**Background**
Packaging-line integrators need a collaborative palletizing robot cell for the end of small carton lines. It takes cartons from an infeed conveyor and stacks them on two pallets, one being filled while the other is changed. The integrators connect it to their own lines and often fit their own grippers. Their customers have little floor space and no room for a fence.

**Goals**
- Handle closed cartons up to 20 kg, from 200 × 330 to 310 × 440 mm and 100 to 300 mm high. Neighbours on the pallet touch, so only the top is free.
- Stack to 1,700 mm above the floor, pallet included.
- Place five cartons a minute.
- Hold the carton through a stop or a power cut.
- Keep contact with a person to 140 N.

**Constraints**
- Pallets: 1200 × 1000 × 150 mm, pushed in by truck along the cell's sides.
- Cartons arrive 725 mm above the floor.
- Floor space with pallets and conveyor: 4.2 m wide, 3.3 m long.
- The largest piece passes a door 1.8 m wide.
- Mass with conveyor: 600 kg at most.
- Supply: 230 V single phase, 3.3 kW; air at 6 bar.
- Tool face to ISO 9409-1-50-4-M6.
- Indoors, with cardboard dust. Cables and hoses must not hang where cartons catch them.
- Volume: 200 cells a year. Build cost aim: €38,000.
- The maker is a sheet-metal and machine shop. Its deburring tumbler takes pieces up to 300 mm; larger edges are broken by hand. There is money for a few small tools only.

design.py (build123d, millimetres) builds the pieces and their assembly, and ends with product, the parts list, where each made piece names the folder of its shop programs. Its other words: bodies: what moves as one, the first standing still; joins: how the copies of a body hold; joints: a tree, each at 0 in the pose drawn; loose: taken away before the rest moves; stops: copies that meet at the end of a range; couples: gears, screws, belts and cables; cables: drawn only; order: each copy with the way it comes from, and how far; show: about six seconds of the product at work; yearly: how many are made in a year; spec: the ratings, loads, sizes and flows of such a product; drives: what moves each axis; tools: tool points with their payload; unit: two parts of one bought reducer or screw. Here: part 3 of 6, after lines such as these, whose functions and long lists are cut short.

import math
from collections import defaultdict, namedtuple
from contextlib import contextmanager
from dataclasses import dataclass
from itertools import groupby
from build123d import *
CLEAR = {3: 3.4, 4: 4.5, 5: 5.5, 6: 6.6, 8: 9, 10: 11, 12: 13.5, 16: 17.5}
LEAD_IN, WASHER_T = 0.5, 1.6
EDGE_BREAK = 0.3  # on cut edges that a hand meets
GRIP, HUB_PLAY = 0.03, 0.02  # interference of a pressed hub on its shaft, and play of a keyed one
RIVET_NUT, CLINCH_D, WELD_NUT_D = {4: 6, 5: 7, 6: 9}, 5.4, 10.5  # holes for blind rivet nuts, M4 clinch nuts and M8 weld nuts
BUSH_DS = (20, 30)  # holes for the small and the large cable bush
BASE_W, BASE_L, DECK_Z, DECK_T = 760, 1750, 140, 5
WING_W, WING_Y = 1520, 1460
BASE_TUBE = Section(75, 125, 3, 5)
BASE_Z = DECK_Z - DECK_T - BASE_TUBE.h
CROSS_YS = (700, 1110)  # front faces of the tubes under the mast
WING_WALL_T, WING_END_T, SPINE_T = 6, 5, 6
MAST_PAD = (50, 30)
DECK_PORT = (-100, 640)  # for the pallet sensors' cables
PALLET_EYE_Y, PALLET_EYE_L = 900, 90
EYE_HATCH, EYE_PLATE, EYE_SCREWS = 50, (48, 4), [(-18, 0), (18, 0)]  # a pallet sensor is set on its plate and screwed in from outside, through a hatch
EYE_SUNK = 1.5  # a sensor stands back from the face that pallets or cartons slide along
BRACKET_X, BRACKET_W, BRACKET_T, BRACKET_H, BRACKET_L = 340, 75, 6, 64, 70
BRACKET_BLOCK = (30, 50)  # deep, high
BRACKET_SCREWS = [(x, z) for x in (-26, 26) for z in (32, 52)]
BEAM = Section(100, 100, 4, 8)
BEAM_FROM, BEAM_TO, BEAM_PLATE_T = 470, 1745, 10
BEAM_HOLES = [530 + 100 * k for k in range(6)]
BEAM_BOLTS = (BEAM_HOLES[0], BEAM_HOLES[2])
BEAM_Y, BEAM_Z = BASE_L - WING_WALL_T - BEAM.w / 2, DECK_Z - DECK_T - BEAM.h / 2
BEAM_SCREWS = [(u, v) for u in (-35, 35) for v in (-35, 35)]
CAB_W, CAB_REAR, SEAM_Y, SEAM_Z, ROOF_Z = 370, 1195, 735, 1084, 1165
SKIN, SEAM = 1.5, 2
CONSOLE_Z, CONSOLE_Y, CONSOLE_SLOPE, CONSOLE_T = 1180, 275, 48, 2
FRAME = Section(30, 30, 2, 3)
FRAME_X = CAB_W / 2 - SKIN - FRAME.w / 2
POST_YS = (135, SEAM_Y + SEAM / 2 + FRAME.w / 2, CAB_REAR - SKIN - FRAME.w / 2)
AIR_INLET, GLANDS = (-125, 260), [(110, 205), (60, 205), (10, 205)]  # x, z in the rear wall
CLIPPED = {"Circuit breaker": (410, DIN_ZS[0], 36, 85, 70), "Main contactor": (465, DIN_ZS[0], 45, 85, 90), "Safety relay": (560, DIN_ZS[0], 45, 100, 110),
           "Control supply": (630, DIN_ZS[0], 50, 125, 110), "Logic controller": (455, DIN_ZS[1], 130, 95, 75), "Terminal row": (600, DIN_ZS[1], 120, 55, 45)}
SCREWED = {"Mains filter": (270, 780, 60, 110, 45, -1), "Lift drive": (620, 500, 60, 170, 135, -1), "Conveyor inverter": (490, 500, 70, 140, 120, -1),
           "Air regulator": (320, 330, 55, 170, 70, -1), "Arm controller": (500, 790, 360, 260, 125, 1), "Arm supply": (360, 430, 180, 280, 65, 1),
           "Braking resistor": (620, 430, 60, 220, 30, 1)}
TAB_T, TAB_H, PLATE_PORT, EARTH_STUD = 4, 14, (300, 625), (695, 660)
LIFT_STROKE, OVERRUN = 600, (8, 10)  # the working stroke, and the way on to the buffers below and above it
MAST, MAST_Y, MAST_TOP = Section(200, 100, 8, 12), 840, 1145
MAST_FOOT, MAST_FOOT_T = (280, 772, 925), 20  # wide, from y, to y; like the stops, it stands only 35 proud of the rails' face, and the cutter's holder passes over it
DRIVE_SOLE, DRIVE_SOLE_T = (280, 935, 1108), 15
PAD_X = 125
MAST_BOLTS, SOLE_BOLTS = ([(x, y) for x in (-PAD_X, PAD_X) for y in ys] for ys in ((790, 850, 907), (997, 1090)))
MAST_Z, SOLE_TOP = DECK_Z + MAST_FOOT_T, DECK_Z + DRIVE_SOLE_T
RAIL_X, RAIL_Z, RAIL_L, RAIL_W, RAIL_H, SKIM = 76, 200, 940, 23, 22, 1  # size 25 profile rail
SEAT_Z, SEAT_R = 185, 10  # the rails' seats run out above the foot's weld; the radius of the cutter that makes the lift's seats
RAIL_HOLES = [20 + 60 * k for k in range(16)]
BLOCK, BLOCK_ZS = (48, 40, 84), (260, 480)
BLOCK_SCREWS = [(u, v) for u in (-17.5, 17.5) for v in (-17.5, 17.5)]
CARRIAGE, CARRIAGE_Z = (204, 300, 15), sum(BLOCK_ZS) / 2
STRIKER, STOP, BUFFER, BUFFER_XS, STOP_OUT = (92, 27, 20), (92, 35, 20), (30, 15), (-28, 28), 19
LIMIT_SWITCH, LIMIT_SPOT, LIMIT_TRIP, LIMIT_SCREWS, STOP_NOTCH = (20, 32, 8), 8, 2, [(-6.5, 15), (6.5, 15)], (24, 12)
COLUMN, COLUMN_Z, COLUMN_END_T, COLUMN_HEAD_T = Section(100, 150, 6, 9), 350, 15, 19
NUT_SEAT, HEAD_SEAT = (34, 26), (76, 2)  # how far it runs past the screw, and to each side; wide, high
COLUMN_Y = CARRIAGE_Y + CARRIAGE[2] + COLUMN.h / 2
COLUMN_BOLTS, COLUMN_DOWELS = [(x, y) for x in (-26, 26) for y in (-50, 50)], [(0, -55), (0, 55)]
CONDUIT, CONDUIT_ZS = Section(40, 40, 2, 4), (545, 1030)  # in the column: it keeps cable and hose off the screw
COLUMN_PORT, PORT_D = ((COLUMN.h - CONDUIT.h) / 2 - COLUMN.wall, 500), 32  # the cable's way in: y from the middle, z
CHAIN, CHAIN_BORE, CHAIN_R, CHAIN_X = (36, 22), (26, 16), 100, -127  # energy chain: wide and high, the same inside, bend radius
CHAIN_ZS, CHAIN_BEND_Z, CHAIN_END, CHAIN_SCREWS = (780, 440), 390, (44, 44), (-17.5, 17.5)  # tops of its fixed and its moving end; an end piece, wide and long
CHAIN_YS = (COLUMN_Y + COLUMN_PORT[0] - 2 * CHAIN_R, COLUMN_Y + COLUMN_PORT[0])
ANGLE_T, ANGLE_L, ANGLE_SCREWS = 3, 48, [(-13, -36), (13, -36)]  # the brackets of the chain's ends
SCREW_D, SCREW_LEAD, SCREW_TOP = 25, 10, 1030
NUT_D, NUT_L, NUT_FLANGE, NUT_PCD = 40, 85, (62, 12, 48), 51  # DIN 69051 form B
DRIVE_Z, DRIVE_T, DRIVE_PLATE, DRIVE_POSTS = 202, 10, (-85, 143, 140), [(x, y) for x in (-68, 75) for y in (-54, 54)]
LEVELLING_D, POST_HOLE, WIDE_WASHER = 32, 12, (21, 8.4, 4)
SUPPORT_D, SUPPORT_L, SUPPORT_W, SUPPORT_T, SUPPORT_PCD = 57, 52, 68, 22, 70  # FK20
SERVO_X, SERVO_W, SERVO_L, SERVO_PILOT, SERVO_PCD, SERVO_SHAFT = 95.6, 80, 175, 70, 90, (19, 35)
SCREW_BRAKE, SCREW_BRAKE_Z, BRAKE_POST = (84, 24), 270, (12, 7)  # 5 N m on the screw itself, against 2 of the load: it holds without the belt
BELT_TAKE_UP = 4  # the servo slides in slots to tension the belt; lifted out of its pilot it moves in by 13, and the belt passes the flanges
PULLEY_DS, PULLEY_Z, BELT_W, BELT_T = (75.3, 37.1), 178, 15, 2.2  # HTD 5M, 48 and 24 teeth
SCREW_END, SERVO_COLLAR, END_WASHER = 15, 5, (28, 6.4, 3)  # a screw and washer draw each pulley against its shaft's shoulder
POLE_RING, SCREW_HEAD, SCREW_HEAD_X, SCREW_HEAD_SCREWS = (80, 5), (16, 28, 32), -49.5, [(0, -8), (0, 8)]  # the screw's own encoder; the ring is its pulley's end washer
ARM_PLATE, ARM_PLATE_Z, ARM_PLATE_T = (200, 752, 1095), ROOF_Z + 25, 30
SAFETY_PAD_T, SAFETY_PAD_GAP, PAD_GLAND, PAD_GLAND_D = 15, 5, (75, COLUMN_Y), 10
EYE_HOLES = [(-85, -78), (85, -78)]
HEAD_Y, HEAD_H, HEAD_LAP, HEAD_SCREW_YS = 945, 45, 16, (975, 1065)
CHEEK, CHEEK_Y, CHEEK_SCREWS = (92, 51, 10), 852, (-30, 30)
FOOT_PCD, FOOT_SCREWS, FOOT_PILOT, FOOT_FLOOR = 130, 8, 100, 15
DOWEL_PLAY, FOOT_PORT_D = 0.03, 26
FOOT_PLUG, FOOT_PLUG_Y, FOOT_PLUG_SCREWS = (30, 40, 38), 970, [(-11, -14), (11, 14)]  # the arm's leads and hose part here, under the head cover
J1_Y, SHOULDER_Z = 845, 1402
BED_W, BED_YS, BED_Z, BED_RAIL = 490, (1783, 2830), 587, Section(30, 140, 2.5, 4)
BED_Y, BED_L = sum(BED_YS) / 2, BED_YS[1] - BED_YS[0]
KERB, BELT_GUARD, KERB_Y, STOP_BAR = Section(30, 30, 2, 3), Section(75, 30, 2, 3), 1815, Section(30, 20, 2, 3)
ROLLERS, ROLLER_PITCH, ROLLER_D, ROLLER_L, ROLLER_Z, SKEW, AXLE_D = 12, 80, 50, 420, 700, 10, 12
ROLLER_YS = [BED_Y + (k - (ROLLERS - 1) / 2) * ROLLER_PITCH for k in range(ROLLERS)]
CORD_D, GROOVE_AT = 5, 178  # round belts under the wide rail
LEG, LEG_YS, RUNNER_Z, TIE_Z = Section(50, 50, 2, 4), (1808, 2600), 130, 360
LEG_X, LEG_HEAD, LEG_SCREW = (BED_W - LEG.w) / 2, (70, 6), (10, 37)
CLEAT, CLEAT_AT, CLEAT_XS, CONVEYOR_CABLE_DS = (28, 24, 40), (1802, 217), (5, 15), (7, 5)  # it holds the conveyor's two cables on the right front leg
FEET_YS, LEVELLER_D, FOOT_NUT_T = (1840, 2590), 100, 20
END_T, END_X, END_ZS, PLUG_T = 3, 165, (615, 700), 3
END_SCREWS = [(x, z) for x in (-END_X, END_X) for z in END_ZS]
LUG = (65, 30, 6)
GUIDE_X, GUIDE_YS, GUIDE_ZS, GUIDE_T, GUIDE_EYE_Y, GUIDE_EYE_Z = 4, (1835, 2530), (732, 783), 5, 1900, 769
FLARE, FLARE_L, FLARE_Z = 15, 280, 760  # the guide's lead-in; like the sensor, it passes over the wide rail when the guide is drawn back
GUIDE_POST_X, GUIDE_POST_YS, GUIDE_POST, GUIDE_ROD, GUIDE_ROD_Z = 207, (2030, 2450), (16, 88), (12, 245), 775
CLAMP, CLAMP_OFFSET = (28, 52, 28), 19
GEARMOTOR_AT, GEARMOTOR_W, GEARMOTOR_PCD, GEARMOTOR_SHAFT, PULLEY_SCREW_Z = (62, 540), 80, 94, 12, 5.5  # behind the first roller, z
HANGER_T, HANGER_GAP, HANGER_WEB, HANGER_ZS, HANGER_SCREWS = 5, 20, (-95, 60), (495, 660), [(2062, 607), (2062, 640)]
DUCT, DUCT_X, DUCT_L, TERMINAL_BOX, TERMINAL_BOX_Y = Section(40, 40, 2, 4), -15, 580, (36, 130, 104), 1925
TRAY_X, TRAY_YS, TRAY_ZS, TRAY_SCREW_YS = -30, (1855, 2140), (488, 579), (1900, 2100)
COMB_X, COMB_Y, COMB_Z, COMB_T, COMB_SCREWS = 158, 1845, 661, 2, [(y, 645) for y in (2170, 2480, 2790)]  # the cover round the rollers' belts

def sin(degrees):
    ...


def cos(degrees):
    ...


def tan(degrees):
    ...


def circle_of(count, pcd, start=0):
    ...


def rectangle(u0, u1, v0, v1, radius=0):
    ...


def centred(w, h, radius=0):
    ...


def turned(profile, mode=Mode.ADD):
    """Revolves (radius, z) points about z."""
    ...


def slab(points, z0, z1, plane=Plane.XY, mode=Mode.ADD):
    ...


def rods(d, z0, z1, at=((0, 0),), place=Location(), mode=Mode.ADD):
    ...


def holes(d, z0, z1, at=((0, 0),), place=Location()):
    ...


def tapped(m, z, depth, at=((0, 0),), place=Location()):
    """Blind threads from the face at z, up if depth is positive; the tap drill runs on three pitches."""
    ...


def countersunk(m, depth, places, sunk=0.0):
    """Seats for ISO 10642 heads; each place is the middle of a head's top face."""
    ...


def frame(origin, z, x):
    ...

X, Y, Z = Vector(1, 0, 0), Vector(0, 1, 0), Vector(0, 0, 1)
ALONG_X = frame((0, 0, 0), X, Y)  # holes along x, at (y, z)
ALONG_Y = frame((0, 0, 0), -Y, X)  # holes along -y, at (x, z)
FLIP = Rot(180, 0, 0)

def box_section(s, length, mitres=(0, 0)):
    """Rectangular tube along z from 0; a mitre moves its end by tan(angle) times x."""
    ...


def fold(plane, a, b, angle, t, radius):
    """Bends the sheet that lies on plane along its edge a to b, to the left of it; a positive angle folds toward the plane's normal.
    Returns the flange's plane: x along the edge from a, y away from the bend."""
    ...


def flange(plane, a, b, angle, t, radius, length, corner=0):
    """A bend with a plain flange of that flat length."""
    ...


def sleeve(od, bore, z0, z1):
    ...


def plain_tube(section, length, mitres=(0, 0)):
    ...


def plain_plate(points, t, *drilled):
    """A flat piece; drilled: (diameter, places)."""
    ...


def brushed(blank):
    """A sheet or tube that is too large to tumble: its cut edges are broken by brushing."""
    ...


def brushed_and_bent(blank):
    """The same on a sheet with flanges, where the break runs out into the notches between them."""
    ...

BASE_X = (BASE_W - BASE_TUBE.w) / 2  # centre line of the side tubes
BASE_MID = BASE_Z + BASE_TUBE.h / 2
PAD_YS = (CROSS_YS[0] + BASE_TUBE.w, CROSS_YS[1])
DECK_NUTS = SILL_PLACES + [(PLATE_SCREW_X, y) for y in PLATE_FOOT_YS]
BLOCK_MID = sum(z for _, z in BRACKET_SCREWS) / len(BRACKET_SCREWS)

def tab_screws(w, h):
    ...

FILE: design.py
def make_clipped_unit(name):
    w, h, deep = CLIPPED[name][2:]
    half = [(16.9, 4.5), (h / 2, 4.5), (h / 2, 0.7 * deep), (h / 4, 0.7 * deep), (h / 4, deep)]
    with BuildPart() as part:
        clip = [(17.5, 7.5), (17.5, 6.5), (16.9, 6.5)]
        slab(clip + half + [(-u, v) for u, v in reversed(clip + half)], -w / 2, w / 2, Plane.YZ)
    return part.part


def tabbed_box(w, h, deep, vents):
    with BuildPart() as part:
        slab(centred(w, h, 4), TAB_T, deep)
        for way in (-1, 1):
            slab(rectangle(-w / 2, w / 2, way * (h / 2 - 6), way * (h / 2 + TAB_H), 2), 0, TAB_T)
        for k in (n - vents // 2 for n in range(vents)):
            slab(rectangle(8 - w / 2, w / 2 - 8, h * k / 10 - 2, h * k / 10 + 2), deep - 2, deep, mode=Mode.SUBTRACT)
        holes(CLEAR[4], 0, TAB_T, tab_screws(w, h))
    return part.part


def make_screwed_unit(name):
    return tabbed_box(*SCREWED[name][2:5], 7)


# ================================================================ Lift

RAIL_SCREWS = [(way * RAIL_X, RAIL_Z + z) for way in (-1, 1) for z in RAIL_HOLES]
CARRIAGE_SCREWS = [(way * RAIL_X + u, z - CARRIAGE_Z + v) for way in (-1, 1) for z in BLOCK_ZS for u, v in BLOCK_SCREWS]
NUT_SCREWS = circle_of(4, NUT_PCD, 45) + circle_of(2, NUT_PCD)
SUPPORT_SCREWS, SERVO_SCREWS = circle_of(4, SUPPORT_PCD, 45), circle_of(4, SERVO_PCD, 45)
DRIVE_TOP, NUT_Z = DRIVE_Z + DRIVE_T, COLUMN_Z - COLUMN_END_T + SKIM
STRIKER_Z, MAST_FACE = CARRIAGE_Z - STRIKER[2] / 2, MAST_Y + MAST.h / 2
STROKE_ENDS = ((STRIKER_Z, -1), (STRIKER_Z + STRIKER[2] + LIFT_STROKE, 1))  # where the striker's leading face stands, and the way it goes on
STOP_FACES = [frame((0, MAST_FACE, z + way * (over + BUFFER[1])), -way * Z, -way * X) for (z, way), over in zip(STROKE_ENDS, OVERRUN)]
LIMITS_AT = [frame((0, MAST_FACE, z + way * LIMIT_TRIP), Y, -way * X) for z, way in STROKE_ENDS]
JOURNAL_ZS, BRAKE_TOP = (PULLEY_Z + BELT_W + 3, DRIVE_TOP + SUPPORT_L + 3), SCREW_BRAKE_Z + SCREW_BRAKE[1]
CHAIN_FACES = (-MAST.w / 2, -COLUMN.w / 2)
ANGLES_AT = [frame((x, y, z - CHAIN_END[1] / 2), -X, Z)  # the fixed end lies behind its bracket, the moving end before it
             for x, y, z in zip(CHAIN_FACES, (CHAIN_YS[0] - CHAIN[1] / 2, CHAIN_YS[1] + CHAIN[1] / 2 + ANGLE_T), CHAIN_ZS)]


def make_mast():
    with BuildPart() as part:
        box_section(MAST, MAST_TOP - MAST_Z)
        for way in (-1, 1):
            slab(rectangle(way * (RAIL_X - RAIL_W / 2), way * MAST.w, SEAT_Z - MAST_Z, MAST_TOP, SEAT_R), -MAST.h, SKIM - MAST.h / 2, Plane.XZ, Mode.SUBTRACT)
        for at in LIMITS_AT:
            holes(3, -2 * MAST.wall, 0, LIMIT_SCREWS, Pos(0, -MAST_Y, -MAST_Z) * at)
        holes(6, -MAST.h / 2, 0, [(x, z - MAST_Z) for x, z in RAIL_SCREWS], ALONG_Y)
        holes(5, -2 * MAST.wall, 0, ANGLE_SCREWS, Pos(0, -MAST_Y, -MAST_Z) * ANGLES_AT[0])
    return part.part


def make_mast_foot():
    w, y0, y1 = MAST_FOOT
    return plain_plate(rectangle(-w / 2, w / 2, y0, y1, 8), MAST_FOOT_T, (CLEAR[12], MAST_BOLTS), (40, [(0, MAST_Y)]))


def make_drive_sole():
    w, y0, y1 = DRIVE_SOLE
    return plain_plate(rectangle(-w / 2, w / 2, y0, y1, 8), DRIVE_SOLE_T, (CLEAR[12], SOLE_BOLTS), (8, [(x, COLUMN_Y + y) for x, y in DRIVE_POSTS]))


def make_lift_stop():
    """The limit switch's cable passes through its notch."""
    (w, out, t), (wide, deep) = STOP, STOP_NOTCH
    notch = [(-wide / 2, 0), (-wide / 2, deep, 4), (wide / 2, deep, 4), (wide / 2, 0)]
    return plain_plate([(-w / 2, 0), *notch, (w / 2, 0), (w / 2, out, 5), (-w / 2, out, 5)], t, (8, [(x, STOP_OUT) for x in BUFFER_XS]))


def make_limit_switch():
    """It senses along z, over the origin."""
    w, length, high = LIMIT_SWITCH
    with BuildPart() as part:
        add(plain_plate(rectangle(-w / 2, w / 2, -LIMIT_SPOT, length - LIMIT_SPOT, 1), high, (CLEAR[3], LIMIT_SCREWS)))
        holes(6, high - 3, high, LIMIT_SCREWS)
    return part.part


def make_buffer():
    with BuildPart() as part:
        turned([(0, -20), (4, -20), (4, 0), (BUFFER[0] / 2, 0), (BUFFER[0] / 2, BUFFER[1], 3), (0, BUFFER[1])])
    return part.part


def rail_section(gap=0.0):
    half = [(RAIL_W / 2 + gap, 0), (RAIL_W / 2 + gap, 8), (8.5 + gap, 11), (8.5 + gap, 14), (RAIL_W / 2 + gap, 17), (RAIL_W / 2 + gap, RAIL_H + gap)]
    return half + [(-x, y) for x, y in reversed(half)]


def make_guide_rail():
    with BuildPart() as part:
        slab(rail_section(), 0, RAIL_L)
        holes(CLEAR[6], -RAIL_H, 0, [(0, z) for z in RAIL_HOLES], ALONG_Y)
        holes(11, -RAIL_H, 9 - RAIL_H, [(0, z) for z in RAIL_HOLES], ALONG_Y)
    return part.part


def make_guide_block():
    w, high, length = BLOCK
    with BuildPart() as part:
        slab(rectangle(-w / 2, w / 2, 5.5, high), -length / 2, length / 2)
        slab(rail_section(0.05), -length / 2, length / 2, mode=Mode.SUBTRACT)
        holes(6, -high, 8 - high, BLOCK_SCREWS, ALONG_Y)
    return part.part


def make_carriage():
    w, high, t = CARRIAGE
    with BuildPart() as part:
        slab(centred(w, high, 6), 0, t)
        for way in (-1, 1):
            slab(rectangle(way * (RAIL_X - BLOCK[0] / 2), way * w, -high, high), 0, SKIM, mode=Mode.SUBTRACT)
        holes(CLEAR[6], 0, t, CARRIAGE_SCREWS)
    return part.part


def make_striker():
    return plain_plate(rectangle(-STRIKER[0] / 2, STRIKER[0] / 2, -STRIKER[1], 0), STRIKER[2])


def make_column():
    with BuildPart() as part:
        box_section(COLUMN, ARM_PLATE_Z - COLUMN_HEAD_T - COLUMN_Z)
        holes(5, -2 * COLUMN.wall, 0, ANGLE_SCREWS, Pos(0, -COLUMN_Y, -COLUMN_Z) * ANGLES_AT[1])
        holes(BUSH_DS[1], -COLUMN.w, 0, [(COLUMN_PORT[0], COLUMN_PORT[1] - COLUMN_Z)], ALONG_X)
    return part.part


def make_conduit():
    # Plug welded through the column's wall; the filled holes are left out
    return plain_tube(CONDUIT, CONDUIT_ZS[1] - CONDUIT_ZS[0])


def make_column_end():
    past, half = NUT_SEAT
    with BuildPart() as part:
        add(plain_plate(centred(COLUMN.w, COLUMN.h, COLUMN.r), COLUMN_END_T, (NUT_D + 1, [(0, 0)]), (6, NUT_SCREWS)))
        slab(rectangle(-half - SEAT_R, half + SEAT_R, -3 * SEAT_R, SKIM, SEAT_R), -past, COLUMN.w, Plane.YZ, Mode.SUBTRACT)
    return part.part


def make_column_head():
    wide, high = HEAD_SEAT
    with BuildPart() as part:
        add(plain_plate(centred(COLUMN.w, COLUMN.h, COLUMN.r), COLUMN_HEAD_T, (12, COLUMN_BOLTS), (PORT_D, [(0, 0)])))
        for way in (-1, 1):
            slab(rectangle(way * wide / 2, way * COLUMN.w, -COLUMN.h, COLUMN.h), COLUMN_HEAD_T - high, COLUMN_HEAD_T, mode=Mode.SUBTRACT)
        holes(10, COLUMN_HEAD_T - 12, COLUMN_HEAD_T, COLUMN_DOWELS)
    return part.part


def chain_angle(face):
    """z = 0 lies on mast or column; the flange that takes the chain's end stands at y = 0."""
    t, half, middle = ANGLE_T, CHAIN_END[1] / 2, face - CHAIN_X
    with BuildPart() as part:
        slab([(-half, -ANGLE_L, 3), (half, -ANGLE_L, 3), (half, -2 * t), (-half, -2 * t)], 0, t)
        flange(Plane.XY, (-half, -2 * t), (half, -2 * t), 90, t, t, middle + CHAIN_END[0] / 2 + 1 - 2 * t, 3)
        holes(CLEAR[5], 0, t, ANGLE_SCREWS)
        holes(CLEAR[4], 0, t, [(0, middle + u) for u in CHAIN_SCREWS], ALONG_Y)
    return part.part


def make_mast_angle():
    return chain_angle(CHAIN_FACES[0])


def make_column_angle():
    return chain_angle(CHAIN_FACES[1])


CHAIN_ENDS = [frame((CHAIN_X, y + way * CHAIN[1] / 2, z - CHAIN_END[1] / 2), way * Y, X) for y, z, way in zip(CHAIN_YS, CHAIN_ZS, (-1, 1))]


def make_chain_end():
    """Cores and hose are tied to its comb."""
    (w, high), (wide, deep) = CHAIN, CHAIN_BORE
    with BuildPart() as part:
        slab(centred(*CHAIN_END), -high, 0)
        slab(rectangle(-wide / 2, wide / 2, -(high + deep) / 2, (deep - high) / 2), -w, w, Plane.XZ, Mode.SUBTRACT)
        holes(4, -12, 0, [(u, 0) for u in CHAIN_SCREWS])
    return part.part


def drive_plate_blank(t):
    x0, x1, w = DRIVE_PLATE
    with BuildPart() as part:
        add(plain_plate(rectangle(x0, x1, -w / 2, w / 2, 8), t, (40, [(0, 0)]), (POST_HOLE, DRIVE_POSTS)))
        with BuildSketch(), Locations((SERVO_X, 0)):
            SlotCenterToCenter(BELT_TAKE_UP, SERVO_PILOT + 0.6)
        extrude(amount=t, mode=Mode.SUBTRACT)
    return part.part


def make_drive_plate():
    with BuildPart() as part:
        add(drive_plate_blank(DRIVE_T))
        with BuildSketch(), Locations((SERVO_X, 0)), Locations(*SERVO_SCREWS):
            SlotCenterToCenter(BELT_TAKE_UP, CLEAR[6])
        extrude(amount=DRIVE_T, mode=Mode.SUBTRACT)
        holes(6, 0, DRIVE_T, SUPPORT_SCREWS)
        holes(CLEAR[4], 0, DRIVE_T, SCREW_HEAD_SCREWS, Pos(SCREW_HEAD_X, 0))
    return part.part


def make_levelling_element():
    # Its threaded sleeves and the spherical washer on top are drawn as one, as they are set
    r, high = LEVELLING_D / 2, DRIVE_Z - SOLE_TOP
    with BuildPart() as part:
        turned([(POST_HOLE / 2, 0), (r, 0), (r, 24), (10, 24), (10, high - 19), (r, high - 19), (r, high - 7), (r - 2, high - 6), (r, high - 5), (r, high), (POST_HOLE / 2, high)])
    return part.part


def make_wide_washer():
    return sleeve(*WIDE_WASHER[:2], 0, WIDE_WASHER[2])


def make_pole_ring():
    return sleeve(POLE_RING[0], END_WASHER[1], 0, POLE_RING[1])


def make_screw_read_head():
    """z = 0 lies on the drive plate."""
    with BuildPart() as part:
        slab(centred(*SCREW_HEAD[:2], 2), -SCREW_HEAD[2], 0)
        holes(4, -12, 0, SCREW_HEAD_SCREWS)
    return part.part


def brake_post_profile():
    return rectangle(BRAKE_POST[1] / 2, BRAKE_POST[0] / 2, DRIVE_TOP + SUPPORT_T, SCREW_BRAKE_Z)


def make_brake_post():
    with BuildPart() as part:
        turned(brake_post_profile())
    return part.part


def key(d, z0, z1, mode=Mode.ADD):
    """A DIN 6885 key on a shaft of diameter d, or its keyway."""
    w, play = 4 if d <= 12 else 5 if d <= 17 else 6, mode == Mode.SUBTRACT
    slab(rectangle(0, (d + w - 1) / 2 + 0.3 * play, -w / 2 - 0.01 * play, w / 2 + 0.01 * play), z0, z1, mode=mode)


def hub(d, z0, z1):
    """A keyed bore."""
    holes(d + HUB_PLAY, z0, z1)
    key(d, z0, z1, Mode.SUBTRACT)


def make_ball_screw():
    with BuildPart() as part:
        rods(SCREW_END, PULLEY_Z - 1, JOURNAL_ZS[0])
        key(SCREW_END, PULLEY_Z, JOURNAL_ZS[0] - 2)
        rods(20, JOURNAL_ZS[0], BRAKE_TOP)
        key(20, SCREW_BRAKE_Z, BRAKE_TOP - 2)
        rods(SCREW_D, BRAKE_TOP, SCREW_TOP)
        holes(6, PULLEY_Z - 1, PULLEY_Z + 15)
    return part.part

def make_screw_brake():
    with BuildPart() as part:
        rods(SCREW_BRAKE[0], SCREW_BRAKE_Z, BRAKE_TOP)
        holes(33, SCREW_BRAKE_Z, BRAKE_TOP)
        holes(59, SCREW_BRAKE_Z + 3, SCREW_BRAKE_Z + 7.4)
        holes(CLEAR[6], SCREW_BRAKE_Z, BRAKE_TOP, SUPPORT_SCREWS)
    return part.part


def make_screw_brake_disc():
    """Its hub lies between the bearings and the screw's shoulder."""
    with BuildPart() as part:
        rods(30, JOURNAL_ZS[1], BRAKE_TOP)
        rods(58, SCREW_BRAKE_Z + 3.2, SCREW_BRAKE_Z + 7.2)
        hub(20, JOURNAL_ZS[1], BRAKE_TOP)
    return part.part


def make_ball_nut():
    d, t, flats = NUT_FLANGE
    with BuildPart() as part:
        rods(d, NUT_Z - t, NUT_Z)
        slab(centred(d, flats), NUT_Z - t, NUT_Z, mode=Mode.INTERSECT)
        rods(NUT_D, NUT_Z, NUT_Z - t + NUT_L)
        holes(SCREW_D + 0.1, NUT_Z - t, NUT_Z + NUT_L)
        holes(CLEAR[6], NUT_Z - t, NUT_Z, NUT_SCREWS)
    return part.part


def support_race(gap):
    return [(15 + gap, JOURNAL_ZS[0]), (15 + gap, DRIVE_TOP + 5 - gap), (19 + gap, DRIVE_TOP + 5 - gap), (19 + gap, DRIVE_TOP + 33 + gap), (15 + gap, DRIVE_TOP + 33 + gap), (15 + gap, JOURNAL_ZS[1])]


def make_screw_support():
    with BuildPart() as part:
        rods(SUPPORT_D, DRIVE_TOP, DRIVE_TOP + SUPPORT_L)
        slab(centred(SUPPORT_W, SUPPORT_W, 8), DRIVE_TOP, DRIVE_TOP + SUPPORT_T)
        turned([(0, JOURNAL_ZS[0]), *support_race(0.05), (0, JOURNAL_ZS[1])], Mode.SUBTRACT)
        holes(CLEAR[6], DRIVE_TOP, DRIVE_TOP + SUPPORT_T, SUPPORT_SCREWS)
    return part.part


def make_support_race():
    with BuildPart() as part:
        turned([(10, JOURNAL_ZS[0]), *support_race(0), (10, JOURNAL_ZS[1])])
    return part.part


def motor_case(w, length, pilot, pcd, shaft, flange_t, m):
    """A square motor behind its flange at z = 0; the shaft points to -z."""
    with BuildPart() as part:
        slab(centred(w, w, 5), 0, flange_t)
        slab([(x * w / 2 * cos(a) - y * 0.2 * w * sin(a), x * w / 2 * sin(a) + y * 0.2 * w * cos(a)) for a in (0, 90, 180, 270) for x, y in ((1, -1), (1, 1))], flange_t, length)
        rods(pilot, -3, 0)
        holes(m, 0, flange_t, circle_of(4, pcd, 45))
        holes(shaft + 0.2, -3, 10)
        holes(shaft + 10.2, 9.9, 50.1)
    return part.part


def motor_shaft(d, out):
    with BuildPart() as part:
        rods(d, -out, 10)
        rods(d + 10, 10, 50)
        key(d, 1 - out, 18 - out)
    return part.part


def make_lift_servo():
    return motor_case(SERVO_W, SERVO_L, SERVO_PILOT, SERVO_PCD, SERVO_SHAFT[0], 8, CLEAR[6])


def make_lift_servo_shaft():
    d, out = SERVO_SHAFT
    with BuildPart() as part:
        add(motor_shaft(d, out))
        rods(d + 4, -SERVO_COLLAR, -3.2)
        holes(6, -out, 16 - out)
    return part.part


def timing_pulley(d, bore, top):
    # Pulleys and belt are toothed; they are drawn smooth
    with BuildPart() as part:
        turned([(0, -1), (d / 2 + 3, -1), (d / 2 + 3, 0), (d / 2, 0), (d / 2, BELT_W + 2), (d / 2 + 3, BELT_W + 2), (d / 2 + 3, BELT_W + 3), (0, BELT_W + 3)])
        rods(bore + 10, 0, top - PULLEY_Z)
        hub(bore, -1, top - PULLEY_Z)
    return part.part


def make_screw_pulley():
    return timing_pulley(PULLEY_DS[0], SCREW_END, JOURNAL_ZS[0])


def make_servo_pulley():
    return timing_pulley(PULLEY_DS[1], SERVO_SHAFT[0], DRIVE_TOP - SERVO_COLLAR)


def make_end_washer():
    return sleeve(*END_WASHER[:2], 0, END_WASHER[2])


def make_lift_belt():
    lean = math.degrees(math.asin((PULLEY_DS[0] - PULLEY_DS[1]) / 2 / SERVO_X))
    with BuildPart() as part:
        for more, mode in ((BELT_T, Mode.ADD), (0, Mode.SUBTRACT)):
            big, small = (d / 2 + more for d in PULLEY_DS)
            rods(2 * big, 1, BELT_W + 1, mode=mode)
            rods(2 * small, 1, BELT_W + 1, [(SERVO_X, 0)], mode=mode)
            slab([(x + r * sin(lean), way * r * cos(lean)) for x, r, way in ((0, big, 1), (SERVO_X, small, 1), (SERVO_X, small, -1), (0, big, -1))], 1, BELT_W + 1, mode=mode)
    return part.part


# ================================================================ Head of the column

CHEEK_SCREW_Z, HEAD_SCREW_Z = -ARM_PLATE_T / 2, -HEAD_LAP / 2


def arm_plate_outline():
    w, y0, y1 = ARM_PLATE
    return rectangle(-w / 2, w / 2, y0 - J1_Y, y1 - J1_Y, 3)


def make_arm_plate():
    half, back = ARM_PLATE[0] / 2, COLUMN_Y - J1_Y
    with BuildPart() as part:
        slab(arm_plate_outline(), -ARM_PLATE_T, 0)
        chamfer(part.edges().filter_by(Axis.Z, reverse=True), EDGE_BREAK)
        holes(FOOT_PILOT, -4, 0)
        holes(10, -ARM_PLATE_T, 0, circle_of(FOOT_SCREWS, FOOT_PCD, 180 / FOOT_SCREWS) + EYE_HOLES)
        holes(CLEAR[12], -ARM_PLATE_T, 0, [(x, back + y) for x, y in COLUMN_BOLTS])
        holes(25, -ARM_PLATE_T, 0, [(0, back)])
        holes(PAD_GLAND_D + 1, -ARM_PLATE_T, 0, [(PAD_GLAND[0], back)])
        holes(8, -10, 0, circle_of(2, FOOT_PCD))
        holes(10 + DOWEL_PLAY, -ARM_PLATE_T, 13 - ARM_PLATE_T, [(x, back + y) for x, y in COLUMN_DOWELS])
        tapped(4, 0, -13, [(x, FOOT_PLUG_Y - J1_Y + y) for x, y in FOOT_PLUG_SCREWS])
        for way in (-1, 1):
            tapped(6, way * half, -way * 13, [(CHEEK_Y - J1_Y + y, CHEEK_SCREW_Z) for y in CHEEK_SCREWS], ALONG_X)
            tapped(4, way * half, -way * 10, [(y - J1_Y, HEAD_SCREW_Z) for y in HEAD_SCREW_YS], ALONG_X)
    return part.part


def make_safety_pad():
    """z = 0 is the arm plate's underside; the sleeve of its cable lines a hole in the plate."""
    (w, y0, y1), (length, _, t), gap = ARM_PLATE, CHEEK, SAFETY_PAD_GAP
    with BuildPart() as part:
        slab(rectangle(-w / 2, w / 2, y0, y1, 3), -SAFETY_PAD_T, 0)
        slab(rectangle(-w / 2 - t, w / 2 + t, CHEEK_Y - length / 2, CHEEK_Y + length / 2, 3), -SAFETY_PAD_T, 0)
        slab(rectangle(-COLUMN.w / 2 - gap, COLUMN.w / 2 + gap, COLUMN_Y - COLUMN.h / 2 - gap, y1 + COLUMN.h, COLUMN.r + gap), -SAFETY_PAD_T, 0, mode=Mode.SUBTRACT)
        rods(PAD_GLAND_D, 0, ARM_PLATE_T + 2, [PAD_GLAND])
    return part.part


def make_foot_plug():
    # Plug and socket are drawn mated, as one block
    return plain_plate(centred(*FOOT_PLUG[:2], 2), FOOT_PLUG[2], (CLEAR[4], FOOT_PLUG_SCREWS))


def make_cheek():
    w, high, t = CHEEK
    with BuildPart() as part:
        slab(rectangle(-w / 2, w / 2, CHEEK_SCREW_Z, CHEEK_SCREW_Z + high, 4), 0, t)
        countersunk(6, t, [Pos(x, 0, t) for x in CHEEK_SCREWS])
    return part.part


def make_head_cover():
    """Lies upside down here: z = 0 is its top face. It is open toward the arm's foot."""
    x, y = ARM_PLATE[0] / 2 - SKIN, HEAD_Y - ARM_PLATE[2] + 2 * SKIN
    with BuildPart() as part:
        slab(rectangle(-x, x, y, 0), 0, SKIN)
        for a, b in (((x, 0), (x, y)), ((-x, y), (-x, 0))):
            flange(Plane.XY, a, b, 90, SKIN, SKIN, HEAD_H + HEAD_LAP - 2 * SKIN, 2)
        flange(Plane.XY, (x - 1, y), (1 - x, y), 90, SKIN, SKIN, HEAD_H - 0.5 - 2 * SKIN)
        holes(CLEAR[4], -ARM_PLATE[0], ARM_PLATE[0], [(HEAD_Y - v, HEAD_H - HEAD_SCREW_Z) for v in HEAD_SCREW_YS], ALONG_X)
    return part.part


# ================================================================ Conveyor

BED_X, BED_TOP = (BED_W - BED_RAIL.w) / 2, BED_Z + BED_RAIL.h
BED_INSIDE = BED_W / 2 - BED_RAIL.w
ROLLER_AXIS, ROLLER_REAR = Vector(cos(SKEW), sin(SKEW), 0), Vector(-sin(SKEW), cos(SKEW), 0)
ROLLER_FRAMES = [frame((0, y, ROLLER_Z), ROLLER_AXIS, ROLLER_REAR) for y in ROLLER_YS]
GROOVES = (GROOVE_AT, GROOVE_AT + ROLLER_PITCH * sin(SKEW))
CORD_R = (ROLLER_D - CORD_D) / 2
GEARMOTOR_OFFSET = (GEARMOTOR_AT[0], GEARMOTOR_AT[1] - ROLLER_Z)
GEARMOTOR = ROLLER_FRAMES[0] * Pos(*GEARMOTOR_OFFSET, GROOVE_AT - HANGER_GAP)
MOTOR_CORD = (GEARMOTOR * Pos(-GEARMOTOR_W / 2 - 22, 0, -80)).position  # where the motor's cable turns down
LEG_SCREW_YS = [y + LEG_SCREW[1] for y in LEG_YS]
BELT_WINDOW = (ROLLER_YS[0] + 12, ROLLER_YS[0] + 82)
TRAY_SCREWS = [(BED_X + 1, y) for y in TRAY_SCREW_YS]


def bed_rail_place(hand):
    return frame((hand * BED_X, BED_YS[0], BED_Z + BED_RAIL.h / 2), Y, -X)


def bed_rail(hand):
    own = bed_rail_place(hand).inverse()
    with BuildPart() as part:
        box_section(BED_RAIL, BED_L)
        for place in ROLLER_FRAMES:
            holes(AXLE_D + 0.2, hand * (BED_INSIDE - 10), hand * BED_X, place=own * place)
        holes(RIVET_NUT[6], BED_Z, BED_Z + 10, [(hand * BED_X, y) for y in LEG_SCREW_YS], own)
        if hand > 0:
            holes(RIVET_NUT[6], BED_INSIDE, BED_X, HANGER_SCREWS, own * ALONG_X)
            holes(RIVET_NUT[5], BED_INSIDE, BED_X, COMB_SCREWS, own * ALONG_X)
            holes(RIVET_NUT[5], BED_Z, BED_Z + 10, TRAY_SCREWS, own)
    return part.part


def make_left_bed_rail():
    return brushed(bed_rail(-1))


def make_right_bed_rail():
    return brushed(bed_rail(1))


def make_kerb():
    return plain_tube(KERB, BED_YS[1] - KERB_Y)


def make_belt_guard():
    return brushed(plain_tube(BELT_GUARD, BED_YS[1] - KERB_Y))


def make_bed_lug():
    w, high, t = LUG
    return plain_plate(rectangle(0, w, -high / 2, high / 2), t, (6, [(BED_INSIDE - END_X, 0)]))


def end_stop_blank():
    """z = 0 is its outer face, y the height above the floor."""
    half = BED_W / 2
    return plain_plate([(-half, BED_Z, 3), (half, BED_Z, 3), (half, BED_TOP), (-half, BED_TOP)], END_T, (CLEAR[6], END_SCREWS))


def make_end_stop():
    return brushed(end_stop_blank())


def make_stop_bar():
    return plain_tube(STOP_BAR, BED_W - 2 * PLUG_T)


LEG_Z = RUNNER_Z + LEG.h / 2


def make_conveyor_leg():
    return plain_tube(LEG, BED_Z - LEG_HEAD[1] - LEG_Z)


def make_tube_plug(s):
    # Its ribs, which grip in the tube, are drawn as one smooth shank
    w, h, r = s.w - 2 * s.wall + 2 * GRIP, s.h - 2 * s.wall + 2 * GRIP, s.r - s.wall + GRIP
    with BuildPart() as part:
        slab(centred(s.w, s.h, s.r), 0, PLUG_T)
        chamfer(part.edges().group_by(Axis.Z)[-1], 1)
        slab(centred(w, h, r), -12, 0)
        slab(centred(w - 4, h - 4, r), -12, 0, mode=Mode.SUBTRACT)
    return part.part


def make_cable_cleat():
    """x = 0 lies on the leg."""
    deep, length, high = CLEAT
    with BuildPart() as part:
        slab([(0, -high / 2), (0, high / 2), (-deep, high / 2, 3), (-deep, -high / 2, 3)], -length / 2, length / 2, Plane.XZ)
        for (_, z), d, off in zip(GLANDS[1:], CONVEYOR_CABLE_DS, CLEAT_XS):
            holes(d, -length, length, [(-off, z - CLEAT_AT[1])], ALONG_Y)
    return part.part


def make_conveyor_runner():
    with BuildPart() as part:
        box_section(LEG, LEG_YS[1] - LEG_YS[0] + LEG.w)
        holes(CLEAR[16], 0, LEG.h, [(0, y - BED_YS[0]) for y in FEET_YS], ALONG_Y)
    return part.part


def make_conveyor_tie():
    return plain_tube(LEG, BED_W - 2 * LEG.w)


DUCT_Y = LEG_YS[0] + LEG.w / 2


def make_conveyor_spine():
    with BuildPart() as part:
        box_section(DUCT, DUCT_L)
        holes(RIVET_NUT[4], -DUCT.h, 0, [(x, TERMINAL_BOX_Y - DUCT_Y + y) for x, y in tab_screws(*TERMINAL_BOX[:2])], ALONG_Y)
    return part.part


def make_terminal_box():
    return tabbed_box(*TERMINAL_BOX, 0)


def make_leg_head():
    return plain_plate(rectangle(-LEG.w / 2, LEG.w / 2, -LEG.h / 2, LEG_HEAD[0] - LEG.h / 2, 4), LEG_HEAD[1], (CLEAR[6], [LEG_SCREW]))


def make_foot_plate():
    return plain_plate(centred(LEG.w - 8, LEG.w, 3), FOOT_NUT_T, (16, [(0, 0)]))


def make_levelling_foot():
    with BuildPart() as part:
        turned([(0, 0), (LEVELLER_D / 2, 0), (LEVELLER_D / 2, 7, 3), (16, 13), (12, 28), (8, 30), (8, RUNNER_Z), (0, RUNNER_Z)])
        holes(9, 0, 14, circle_of(2, 70))
    return part.part


def groove(z):
    with Locations((0, 0, z)):
        Torus(CORD_R, CORD_D / 2, mode=Mode.SUBTRACT)
    turned(rectangle(CORD_R, ROLLER_D, z - CORD_D / 2, z + CORD_D / 2), Mode.SUBTRACT)


def make_roller():
    half, r = ROLLER_L / 2, ROLLER_D / 2
    with BuildPart() as part:
        turned([(6.05, -half), (r, -half), (r, half), (6.05, half), (6.05, half - 12), (17, half - 12), (17, GROOVE_AT - 8), (r - 1.5, GROOVE_AT - 8), (r - 1.5, 12 - half), (6.05, 12 - half)])
        for z in GROOVES:
            groove(z)
    return part.part


def make_roller_axle():
    """Pushed through against its spring, it frees one end, and the roller lifts out."""
    half = (BED_INSIDE + BED_RAIL.wall + 6) / cos(SKEW)
    with BuildPart() as part:
        rods(AXLE_D, -half, half)
        for way in (-1, 1):
            rods(AXLE_D + 4, way * (ROLLER_L / 2 - 12.1), way * (ROLLER_L / 2 - 15))
    return part.part


def round_belt(span):
    with BuildPart() as part:
        for x, way in ((0, 1), (span, -1)):
            with BuildSketch(Plane((x, way * CORD_R, 0), z_dir=X)):
                Circle(CORD_D / 2)
            revolve(axis=Axis((x, 0, 0), Z), revolution_arc=180)
        rods(CORD_D, 0, span, [(-CORD_R, 0), (CORD_R, 0)], ALONG_X)
    return part.part


def make_roller_belt():
    return round_belt(ROLLER_PITCH * cos(SKEW))


def make_drive_belt():
    return round_belt(math.hypot(*GEARMOTOR_OFFSET))


def make_gear_motor():
    return motor_case(GEARMOTOR_W, 160, 34, GEARMOTOR_PCD, GEARMOTOR_SHAFT, 14, 5)


def make_gear_motor_shaft():
    return motor_shaft(GEARMOTOR_SHAFT, HANGER_GAP + 9)


def make_drive_pulley():
    with BuildPart() as part:
        rods(ROLLER_D, -9, 9)
        groove(0)
        hub(GEARMOTOR_SHAFT, -9, 9)
        holes(4, -ROLLER_D, 0, [(0, PULLEY_SCREW_Z)], ALONG_Y)
    return part.part


def make_motor_hanger():
    """z = 0 is the gear motor's face, x runs to the rear."""
    t, (x0, x1), (low, high) = HANGER_T, HANGER_WEB, (z - GEARMOTOR_AT[1] for z in HANGER_ZS)
    with BuildPart() as part:
        slab([(x0, low, 5), (x1, low), (x1, high), (x0, high, 5)], 0, t)
        leg = fold(Plane.XY, (x1, high), (x1, low), 90 + SKEW, t, t)
        length = BED_INSIDE - 2 * t - (GEARMOTOR * Pos(leg.origin)).position.X
        slab(rectangle(0, high - low, 0, length), 0, t, leg)
        flange(leg, (0, length), (high - low, length), -90, t, t, 46, 5)
        holes(36, 0, t)
        holes(CLEAR[5], 0, t, circle_of(4, GEARMOTOR_PCD, 45))
        holes(CLEAR[6], BED_INSIDE - t, BED_INSIDE, HANGER_SCREWS, GEARMOTOR.inverse() * ALONG_X)
    return part.part


def drive_cover_blank():
    """A tray that hangs under the right rail; its ends rise to the belt cover."""
    x0, x1, y0, y1 = TRAY_X + 2 * SKIN, BED_INSIDE - 1, TRAY_YS[0] + 2 * SKIN, TRAY_YS[1] - 2 * SKIN
    low, end, rail = (z - TRAY_ZS[0] - 2 * SKIN for z in (TRAY_ZS[1], HANGER_ZS[1], BED_Z))
    with BuildPart() as part:
        slab(rectangle(x0, x1, y0, y1), 0, SKIN)
        for a, b in (((x1 - 1, y0), (x0 + 1, y0)), ((x0 + 1, y1), (x1 - 1, y1))):
            flange(Plane.XY, a, b, 90, SKIN, SKIN, end, 3)
        flange(Plane.XY, (x0, y0), (x0, y1), 90, SKIN, SKIN, low)
        wall = flange(Plane.XY, (x1, y1), (x1, y0), 90, SKIN, SKIN, rail - 2 * SKIN)
        flange(wall, (0, rail - 2 * SKIN), (y1 - y0, rail - 2 * SKIN), -90, SKIN, SKIN, 22, 3)
        holes(CLEAR[5], rail, rail + 2 * SKIN, TRAY_SCREWS)
        holes(BUSH_DS[0], 0, SKIN, [(MOTOR_CORD.X, MOTOR_CORD.Y)])
    return part.part


def make_drive_cover():
    return brushed_and_bent(drive_cover_blank())


def belt_cover_blank():
    """A comb between the rollers and a floor under their belts; the drive belt passes through its window."""
    t, high = COMB_T, BED_TOP - 1 - COMB_Z
    x0, x1, y0, y1, gap = COMB_X + 2 * t, BED_INSIDE - 2 * t, COMB_Y + 2 * t, BED_YS[1] - 2 * t, ROLLER_D / cos(SKEW) + 4
    with BuildPart() as part:
        slab(rectangle(x0, x1, y0, y1), 0, t)
        flange(Plane.XY, (x0, y0), (x0, y1), 90, t, t, high - 2 * t)
        for a, b in (((x1, y0), (x0 + 1, y0)), ((x0 + 1, y1), (x1, y1))):
            flange(Plane.XY, a, b, 90, t, t, high - 2 * t, 3)
        for y, z in COMB_SCREWS:
            flange(Plane.XY, (x1, y + 15), (x1, y - 15), -90, t, t, COMB_Z - z + 8, 3)
        holes(CLEAR[5], x1, BED_INSIDE, [(y, z - COMB_Z) for y, z in COMB_SCREWS], ALONG_X)
        with BuildSketch(Plane.YZ.offset(COMB_X)), Locations(*[(y + (COMB_X + t / 2) * tan(SKEW), ROLLER_Z - COMB_Z + gap / 2) for y in ROLLER_YS]):
            SlotCenterToCenter(gap, gap, rotation=90)
        extrude(amount=t, mode=Mode.SUBTRACT)
        slab(rectangle(x0 + 3, BED_INSIDE, *BELT_WINDOW, 3), 0, t, mode=Mode.SUBTRACT)
    return part.part


def make_belt_cover():
    return brushed_and_bent(belt_cover_blank())


def side_guide_blank():
    """z = 0 is the face that the cartons run on."""
    (y0, y1), (low, high) = GUIDE_YS, GUIDE_ZS
    with BuildPart() as part:
        slab([(y0, low, 6), (y1 - 50, low, 6), (y1 - 25, FLARE_Z, 6), (y1, FLARE_Z), (y1, high), (y0, high, 6)], 0, GUIDE_T)
        flange(Plane.XY, (y1, high), (y1, FLARE_Z), FLARE, GUIDE_T, GUIDE_T, FLARE_L, 6)
        holes(12, 0, GUIDE_T, [(GUIDE_EYE_Y, GUIDE_EYE_Z)])
    return part.part


def make_side_guide():
    return brushed(side_guide_blank())


def round_bar(d, length):
    with BuildPart() as part:
        rods(d, 0, length)
    return part.part


def make_guide_rod():
    return round_bar(*GUIDE_ROD)


def make_guide_post():
    return round_bar(*GUIDE_POST)


CLAMP_BACK = 18


def make_cross_clamp():
    w, length, high = CLAMP
    with BuildPart() as part:
        slab(rectangle(-w / 2, w / 2, CLAMP_BACK - length, CLAMP_BACK), -high / 2, high / 2)
        holes(GUIDE_POST[0] + 0.25, -high, high)
        holes(GUIDE_ROD[0] + 0.2, -w, w, [(-CLAMP_OFFSET, 0)], ALONG_X)
        holes(6, 0, high, [(0, -CLAMP_OFFSET)])
        holes(6, -CLAMP_BACK, 0, place=ALONG_Y)
    return part.part


def make_clamp_lever():
    """z = 0 is the tip of its M6 stud."""
    with BuildPart() as part:
        rods(6, 0, 12)
        rods(14, 12, 34)
        slab([(0, 24), (58, 44, 2), (56, 52, 2), (0, 33)], -4, 4, Plane.XZ)
    return part.part


# ================================================================ Where each copy goes, what holds it, and in what order

PLACES, BODIES, JOINS, STEPS = defaultdict(list), defaultdict(list), [], [[]]
HANDS, DOOR_BODIES, PALLET_BODIES = (-1, 1), ("left door", "right door"), ("left pallet", "right pallet")


def listed(vector):
    return [round(v, 4) + 0.0 for v in vector]


def axis_of(place):
    return place.z_axis.direction


def place(name, at, body="frame"):
    PLACES[name].append(at)
    BODIES[body].append(f"{name}-{len(PLACES[name])}")
    return BODIES[body][-1]


def put(copies, *moves, **words):
    """A step of the assembly; moves lead from the copies' place outward."""
    way = {"from": listed(moves[0].normalized()), "travel": round(moves[0].length)} if len(moves) == 1 else {"path": [listed(m) for m in moves]} if moves else {}
    STEPS[-1].append({"put": copies, **way, **words})


def fit(name, at, *moves, body="frame", **joins):
    """Places a copy and puts it in; joins: weld=copy, press=[copies] and so on."""
    copy = place(name, at, body)
    put([copy], *moves)
    join(copy, **joins)
    return copy


def join(copy, **joins):
    JOINS.extend([copy, other, kind] for kind, others in joins.items() for other in ([others] if isinstance(others, str) else others))


def screw_in(name, places, body="frame", travel=150, then=()):
    """Screws and the like, each along the z of its place: a step for each direction."""
    steps = defaultdict(list)
    for at in places:
        steps[tuple(listed(axis_of(at)))].append(place(name, at, body))
    for way, copies in steps.items():
        put(copies, Vector(way) * travel, *then)
    return [copy for copies in steps.values() for copy in copies]


def insert(name, places, host, how="press", body="frame"):
    """Nuts, sleeves and bushes that are set into the holes of host."""
    for copy in screw_in(name, places, body, 110 if how == "weld" else 15):
        join(copy, **{how: host})


def spots(at, points, z=0.0, turn=Location()):
    return [at * Pos(*p, z) * turn for p in points]


@contextmanager
def group(name, *moves):
    """What is fitted inside is built aside, and then put in as one."""
    name = f"{name} {sum(map(len, PLACES.values()))}"
    STEPS.append([])
    yield
    steps = STEPS.pop()
    STEPS[-1].append({"group": name, "steps": steps})
    put([f"@{name}"], *moves)


INSIDE = CAB_W / 2 - SKIN
# Earth studs on the deck, the cabinet's frame, each of its loose panels and the conveyor: place, the way it stands, the way its lead leaves
EARTHS = {name: frame(at, up, lead.cross(up)) for name, at, up, lead in (
    ("deck", (-60, 680, DECK_Z), Z, Y), ("frame", (FRAME.w / 2 - FRAME_X, POST_YS[1], 700), X, -Y), ("console", (-130, 580, CONSOLE_Z - CONSOLE_T), -Z, Y),
    ("rear wall", (-120, CAB_REAR - SKIN, 340), -Y, Z), ("conveyor", (DUCT_X, TRAY_YS[1] + 30, TIE_Z + DUCT.h / 2), Z, -Y),
    *[(f"side panel {hand}", (hand * INSIDE, 830, 290), -hand * X, Z) for hand in HANDS], *[(f"door {hand}", (hand * INSIDE, 684, 420), -hand * X, Z) for hand in HANDS])}


def lay_earth(name, host, body="frame"):
    """The stud is a weldment's last weld; tag, washer and nut follow its coat."""
    at = EARTHS[name]
    fit("Earth stud", at, axis_of(at) * 40, body=body, weld=host)
    for piece, z in (("Earth tag", 1), ("Toothed washer", 2), ("Nut M4", 2.5)):
        screw_in(piece, [at * Pos(0, 0, z)], body, 40)


def lay_base():
    w, tubes, inner = BASE_TUBE.w, [], BASE_W / 2 - BASE_TUBE.w
    front = fit("Base front tube", frame((-BASE_X, w / 2, BASE_MID), X, Y))
    sides = [fit("Base side tube", frame((hand * BASE_X, w / 2, BASE_MID), Y, -hand * X), Z * 200, weld=front) for hand in HANDS]
    tubes += [fit("Base cross tube", frame((-inner, y + w / 2, BASE_MID), X, Y), Z * 200, weld=sides) for y in CROSS_YS]
    wing = fit("Wing tube", frame((WING_END_T - WING_W / 2, WING_Y + w / 2, BASE_MID), X, Y), Z * 200, weld=sides)
    spines = [fit("Wing spine", frame((hand * BASE_X + way * (w - SPINE_T) / 2 - SPINE_T / 2, 0, BASE_Z), X, Y), Z * 200, weld=wing) for hand in HANDS for way in HANDS]
    wall = fit("Wing wall", frame((0, BASE_L, BASE_Z), -Y, X), Y * 50, weld=spines)
    ends = [fit("Wing end", frame((x, WING_Y, BASE_Z), X, Y), Z * 200, weld=wing) for x in (-WING_W / 2, WING_W / 2 - WING_END_T)]
    pads = [fit("Mast pad", frame((hand * PAD_X, PAD_YS[0], DECK_Z - DECK_T - MAST_PAD[1] / 2), Y, X), Z * 100, weld=tubes) for hand in HANDS]
    with group("deck", Z * 50):
        deck = fit("Deck", Pos(0, 0, DECK_Z - DECK_T))
        insert("Weld nut", spots(Location(), DECK_NUTS, DECK_Z - DECK_T, FLIP), deck, "weld")
    join(deck, weld=[front, *sides, *tubes, *pads])
    fit("Wing deck", Pos(0, 0, DECK_Z - DECK_T), Z * 50, weld=[deck, wing, wall, *ends, *spines])
    for hand in HANDS:
        fit("Wing pad", Pos(hand * (WING_W / 2 - 60), WING_Y + w / 2, 0), -Z * 50, weld=wing)
        fit("Bracket block", frame((hand * BRACKET_X, -BRACKET_BLOCK[0] / 2, BLOCK_MID), X, Z), -Y * 50, weld=front)
    lay_earth("deck", deck)
    insert("Small bush", [frame((0, CROSS_YS[0] + (1 + way) * w / 2, BASE_MID), way * Y, X) for way in HANDS], tubes[0])
    insert("Large bush", [Pos(*DECK_PORT, DECK_Z)], deck)
    for hand in HANDS:
        at = Pos(hand * BRACKET_X, -BRACKET_BLOCK[0], 0)
        fit("Floor bracket", at, -Y * 50)
        screw_in("Cap screw M6x16", spots(at * ALONG_Y, BRACKET_SCREWS, BRACKET_T))
        seat = frame((hand * (inner + BASE_TUBE.wall), PALLET_EYE_Y, BASE_MID), hand * X, Z)
        with group("pallet sensor", hand * X * 150):
            fit("Sensor plate", seat)
            screw_in("Pallet sensor", [seat * Pos(0, 0, w - BASE_TUBE.wall - EYE_SUNK)])
            screw_in("Sensor nut", [seat * Pos(0, 0, EYE_PLATE[1])])
        screw_in("Cap screw M4x8", spots(seat, EYE_SCREWS, EYE_PLATE[1]))


def lay_outrigger(hand):
    at = frame((hand * BEAM_TO, BEAM_Y, BEAM_Z), hand * X, hand * Y)
    with group("outrigger", hand * X * 400):
        beam = fit("Outrigger", at * Pos(0, 0, BEAM_FROM - BEAM_TO))
        insert("Outrigger sleeve", [frame((hand * x, BEAM_Y + BEAM.w / 2, BEAM_Z), Y, X) for x in BEAM_HOLES], beam, "weld")
        fit("Outrigger cap", at, hand * X * 50, weld=beam)
        with group("outrigger foot", hand * X * 150):
            leg = fit("Outrigger leg", at * Pos(0, 0, BEAM_PLATE_T))
            fit("Outrigger sole", frame((hand * (BEAM_TO + 1.5 * BEAM_PLATE_T), BEAM_Y, 0), Z, hand * X), -Z * 50, weld=leg)
        screw_in("Sunk screw M8x20", spots(at, BEAM_SCREWS, 2 * BEAM_PLATE_T))
    screw_in("Cap screw M12x25", [frame((hand * x, BASE_L, BEAM_Z), Y, X) for x in BEAM_BOLTS])


LIFT_AXIS, LIFT_SERVO = Pos(0, COLUMN_Y, 0), Pos(SERVO_X, COLUMN_Y, DRIVE_TOP)
SCREW_HEAD_AT = Pos(SCREW_HEAD_X, COLUMN_Y, DRIVE_Z)


def lay_lift_drive(screw):
    """Bearing, brake, servo and belt are fitted under the column while it lies on the bench."""
    with group("lift drive", -Z * 300):
        fit("Drive plate", LIFT_AXIS * Pos(0, 0, DRIVE_Z))
        fit("Screw read head", SCREW_HEAD_AT, -Z * 50)
        screw_in("Cap screw M4x20", spots(SCREW_HEAD_AT, SCREW_HEAD_SCREWS, DRIVE_T))
        race = place("Support race", LIFT_AXIS, "lift screw")
        put([place("Screw support", LIFT_AXIS), race], Z * 100)
        screw_in("Brake post", spots(LIFT_AXIS, SUPPORT_SCREWS))
        put([place("Screw brake", LIFT_AXIS), place("Screw brake disc", LIFT_AXIS, "lift screw")], Z * 100)
        screw_in("Cap screw M6x90", spots(LIFT_AXIS, SUPPORT_SCREWS, BRAKE_TOP))
    join(race, press=screw)  # the unit's own lock nut clamps its bearings on the journal
    put([place("Lift servo", LIFT_SERVO), place("Lift servo shaft", LIFT_SERVO, "lift motor")], Z * 1100)
    screw_in("Cap screw M6x30", spots(LIFT_SERVO, SERVO_SCREWS, 8), travel=1100)
    screw_in("Washer M6", spots(LIFT_SERVO, SERVO_SCREWS, -DRIVE_T, FLIP))
    screw_in("Lock nut M6", spots(LIFT_SERVO, SERVO_SCREWS, -DRIVE_T - WASHER_T, FLIP))
    pulleys = [("Screw pulley", LIFT_AXIS * Pos(0, 0, PULLEY_Z), "lift screw"), ("Servo pulley", LIFT_AXIS * Pos(SERVO_X, 0, PULLEY_Z), "lift motor")]
    with group("belt drive", -Z * 60):  # the belt is laid round the loose pulleys, and the three go onto the shafts together
        put([place(*pulley) for pulley in pulleys])
        put([place("Lift belt", pulleys[0][1])], in_place="wound")
    for (_, at, body), washer, t in zip(pulleys, ("Pole ring", "End washer"), (POLE_RING[1], END_WASHER[2])):
        screw_in(washer, [at * Pos(0, 0, -1) * FLIP], body)
        screw_in("Button screw M6x16", [at * Pos(0, 0, -1 - t) * FLIP], body)


def lay_energy_chain():
    for name, at, body in zip(("Mast angle", "Column angle"), ANGLES_AT, ("frame", "column")):
        fit(name, at, -X * 300, body=body)
        screw_in("Button screw M5x12", spots(at, ANGLE_SCREWS, ANGLE_T), body, 300)
    for at, body in zip(CHAIN_ENDS, ("frame", "column")):
        fit("Chain end", at, -X * 300, body=body)
        screw_in("Cap screw M4x12", spots(at, [(u, 0) for u in CHAIN_SCREWS], ANGLE_T), body, 300)
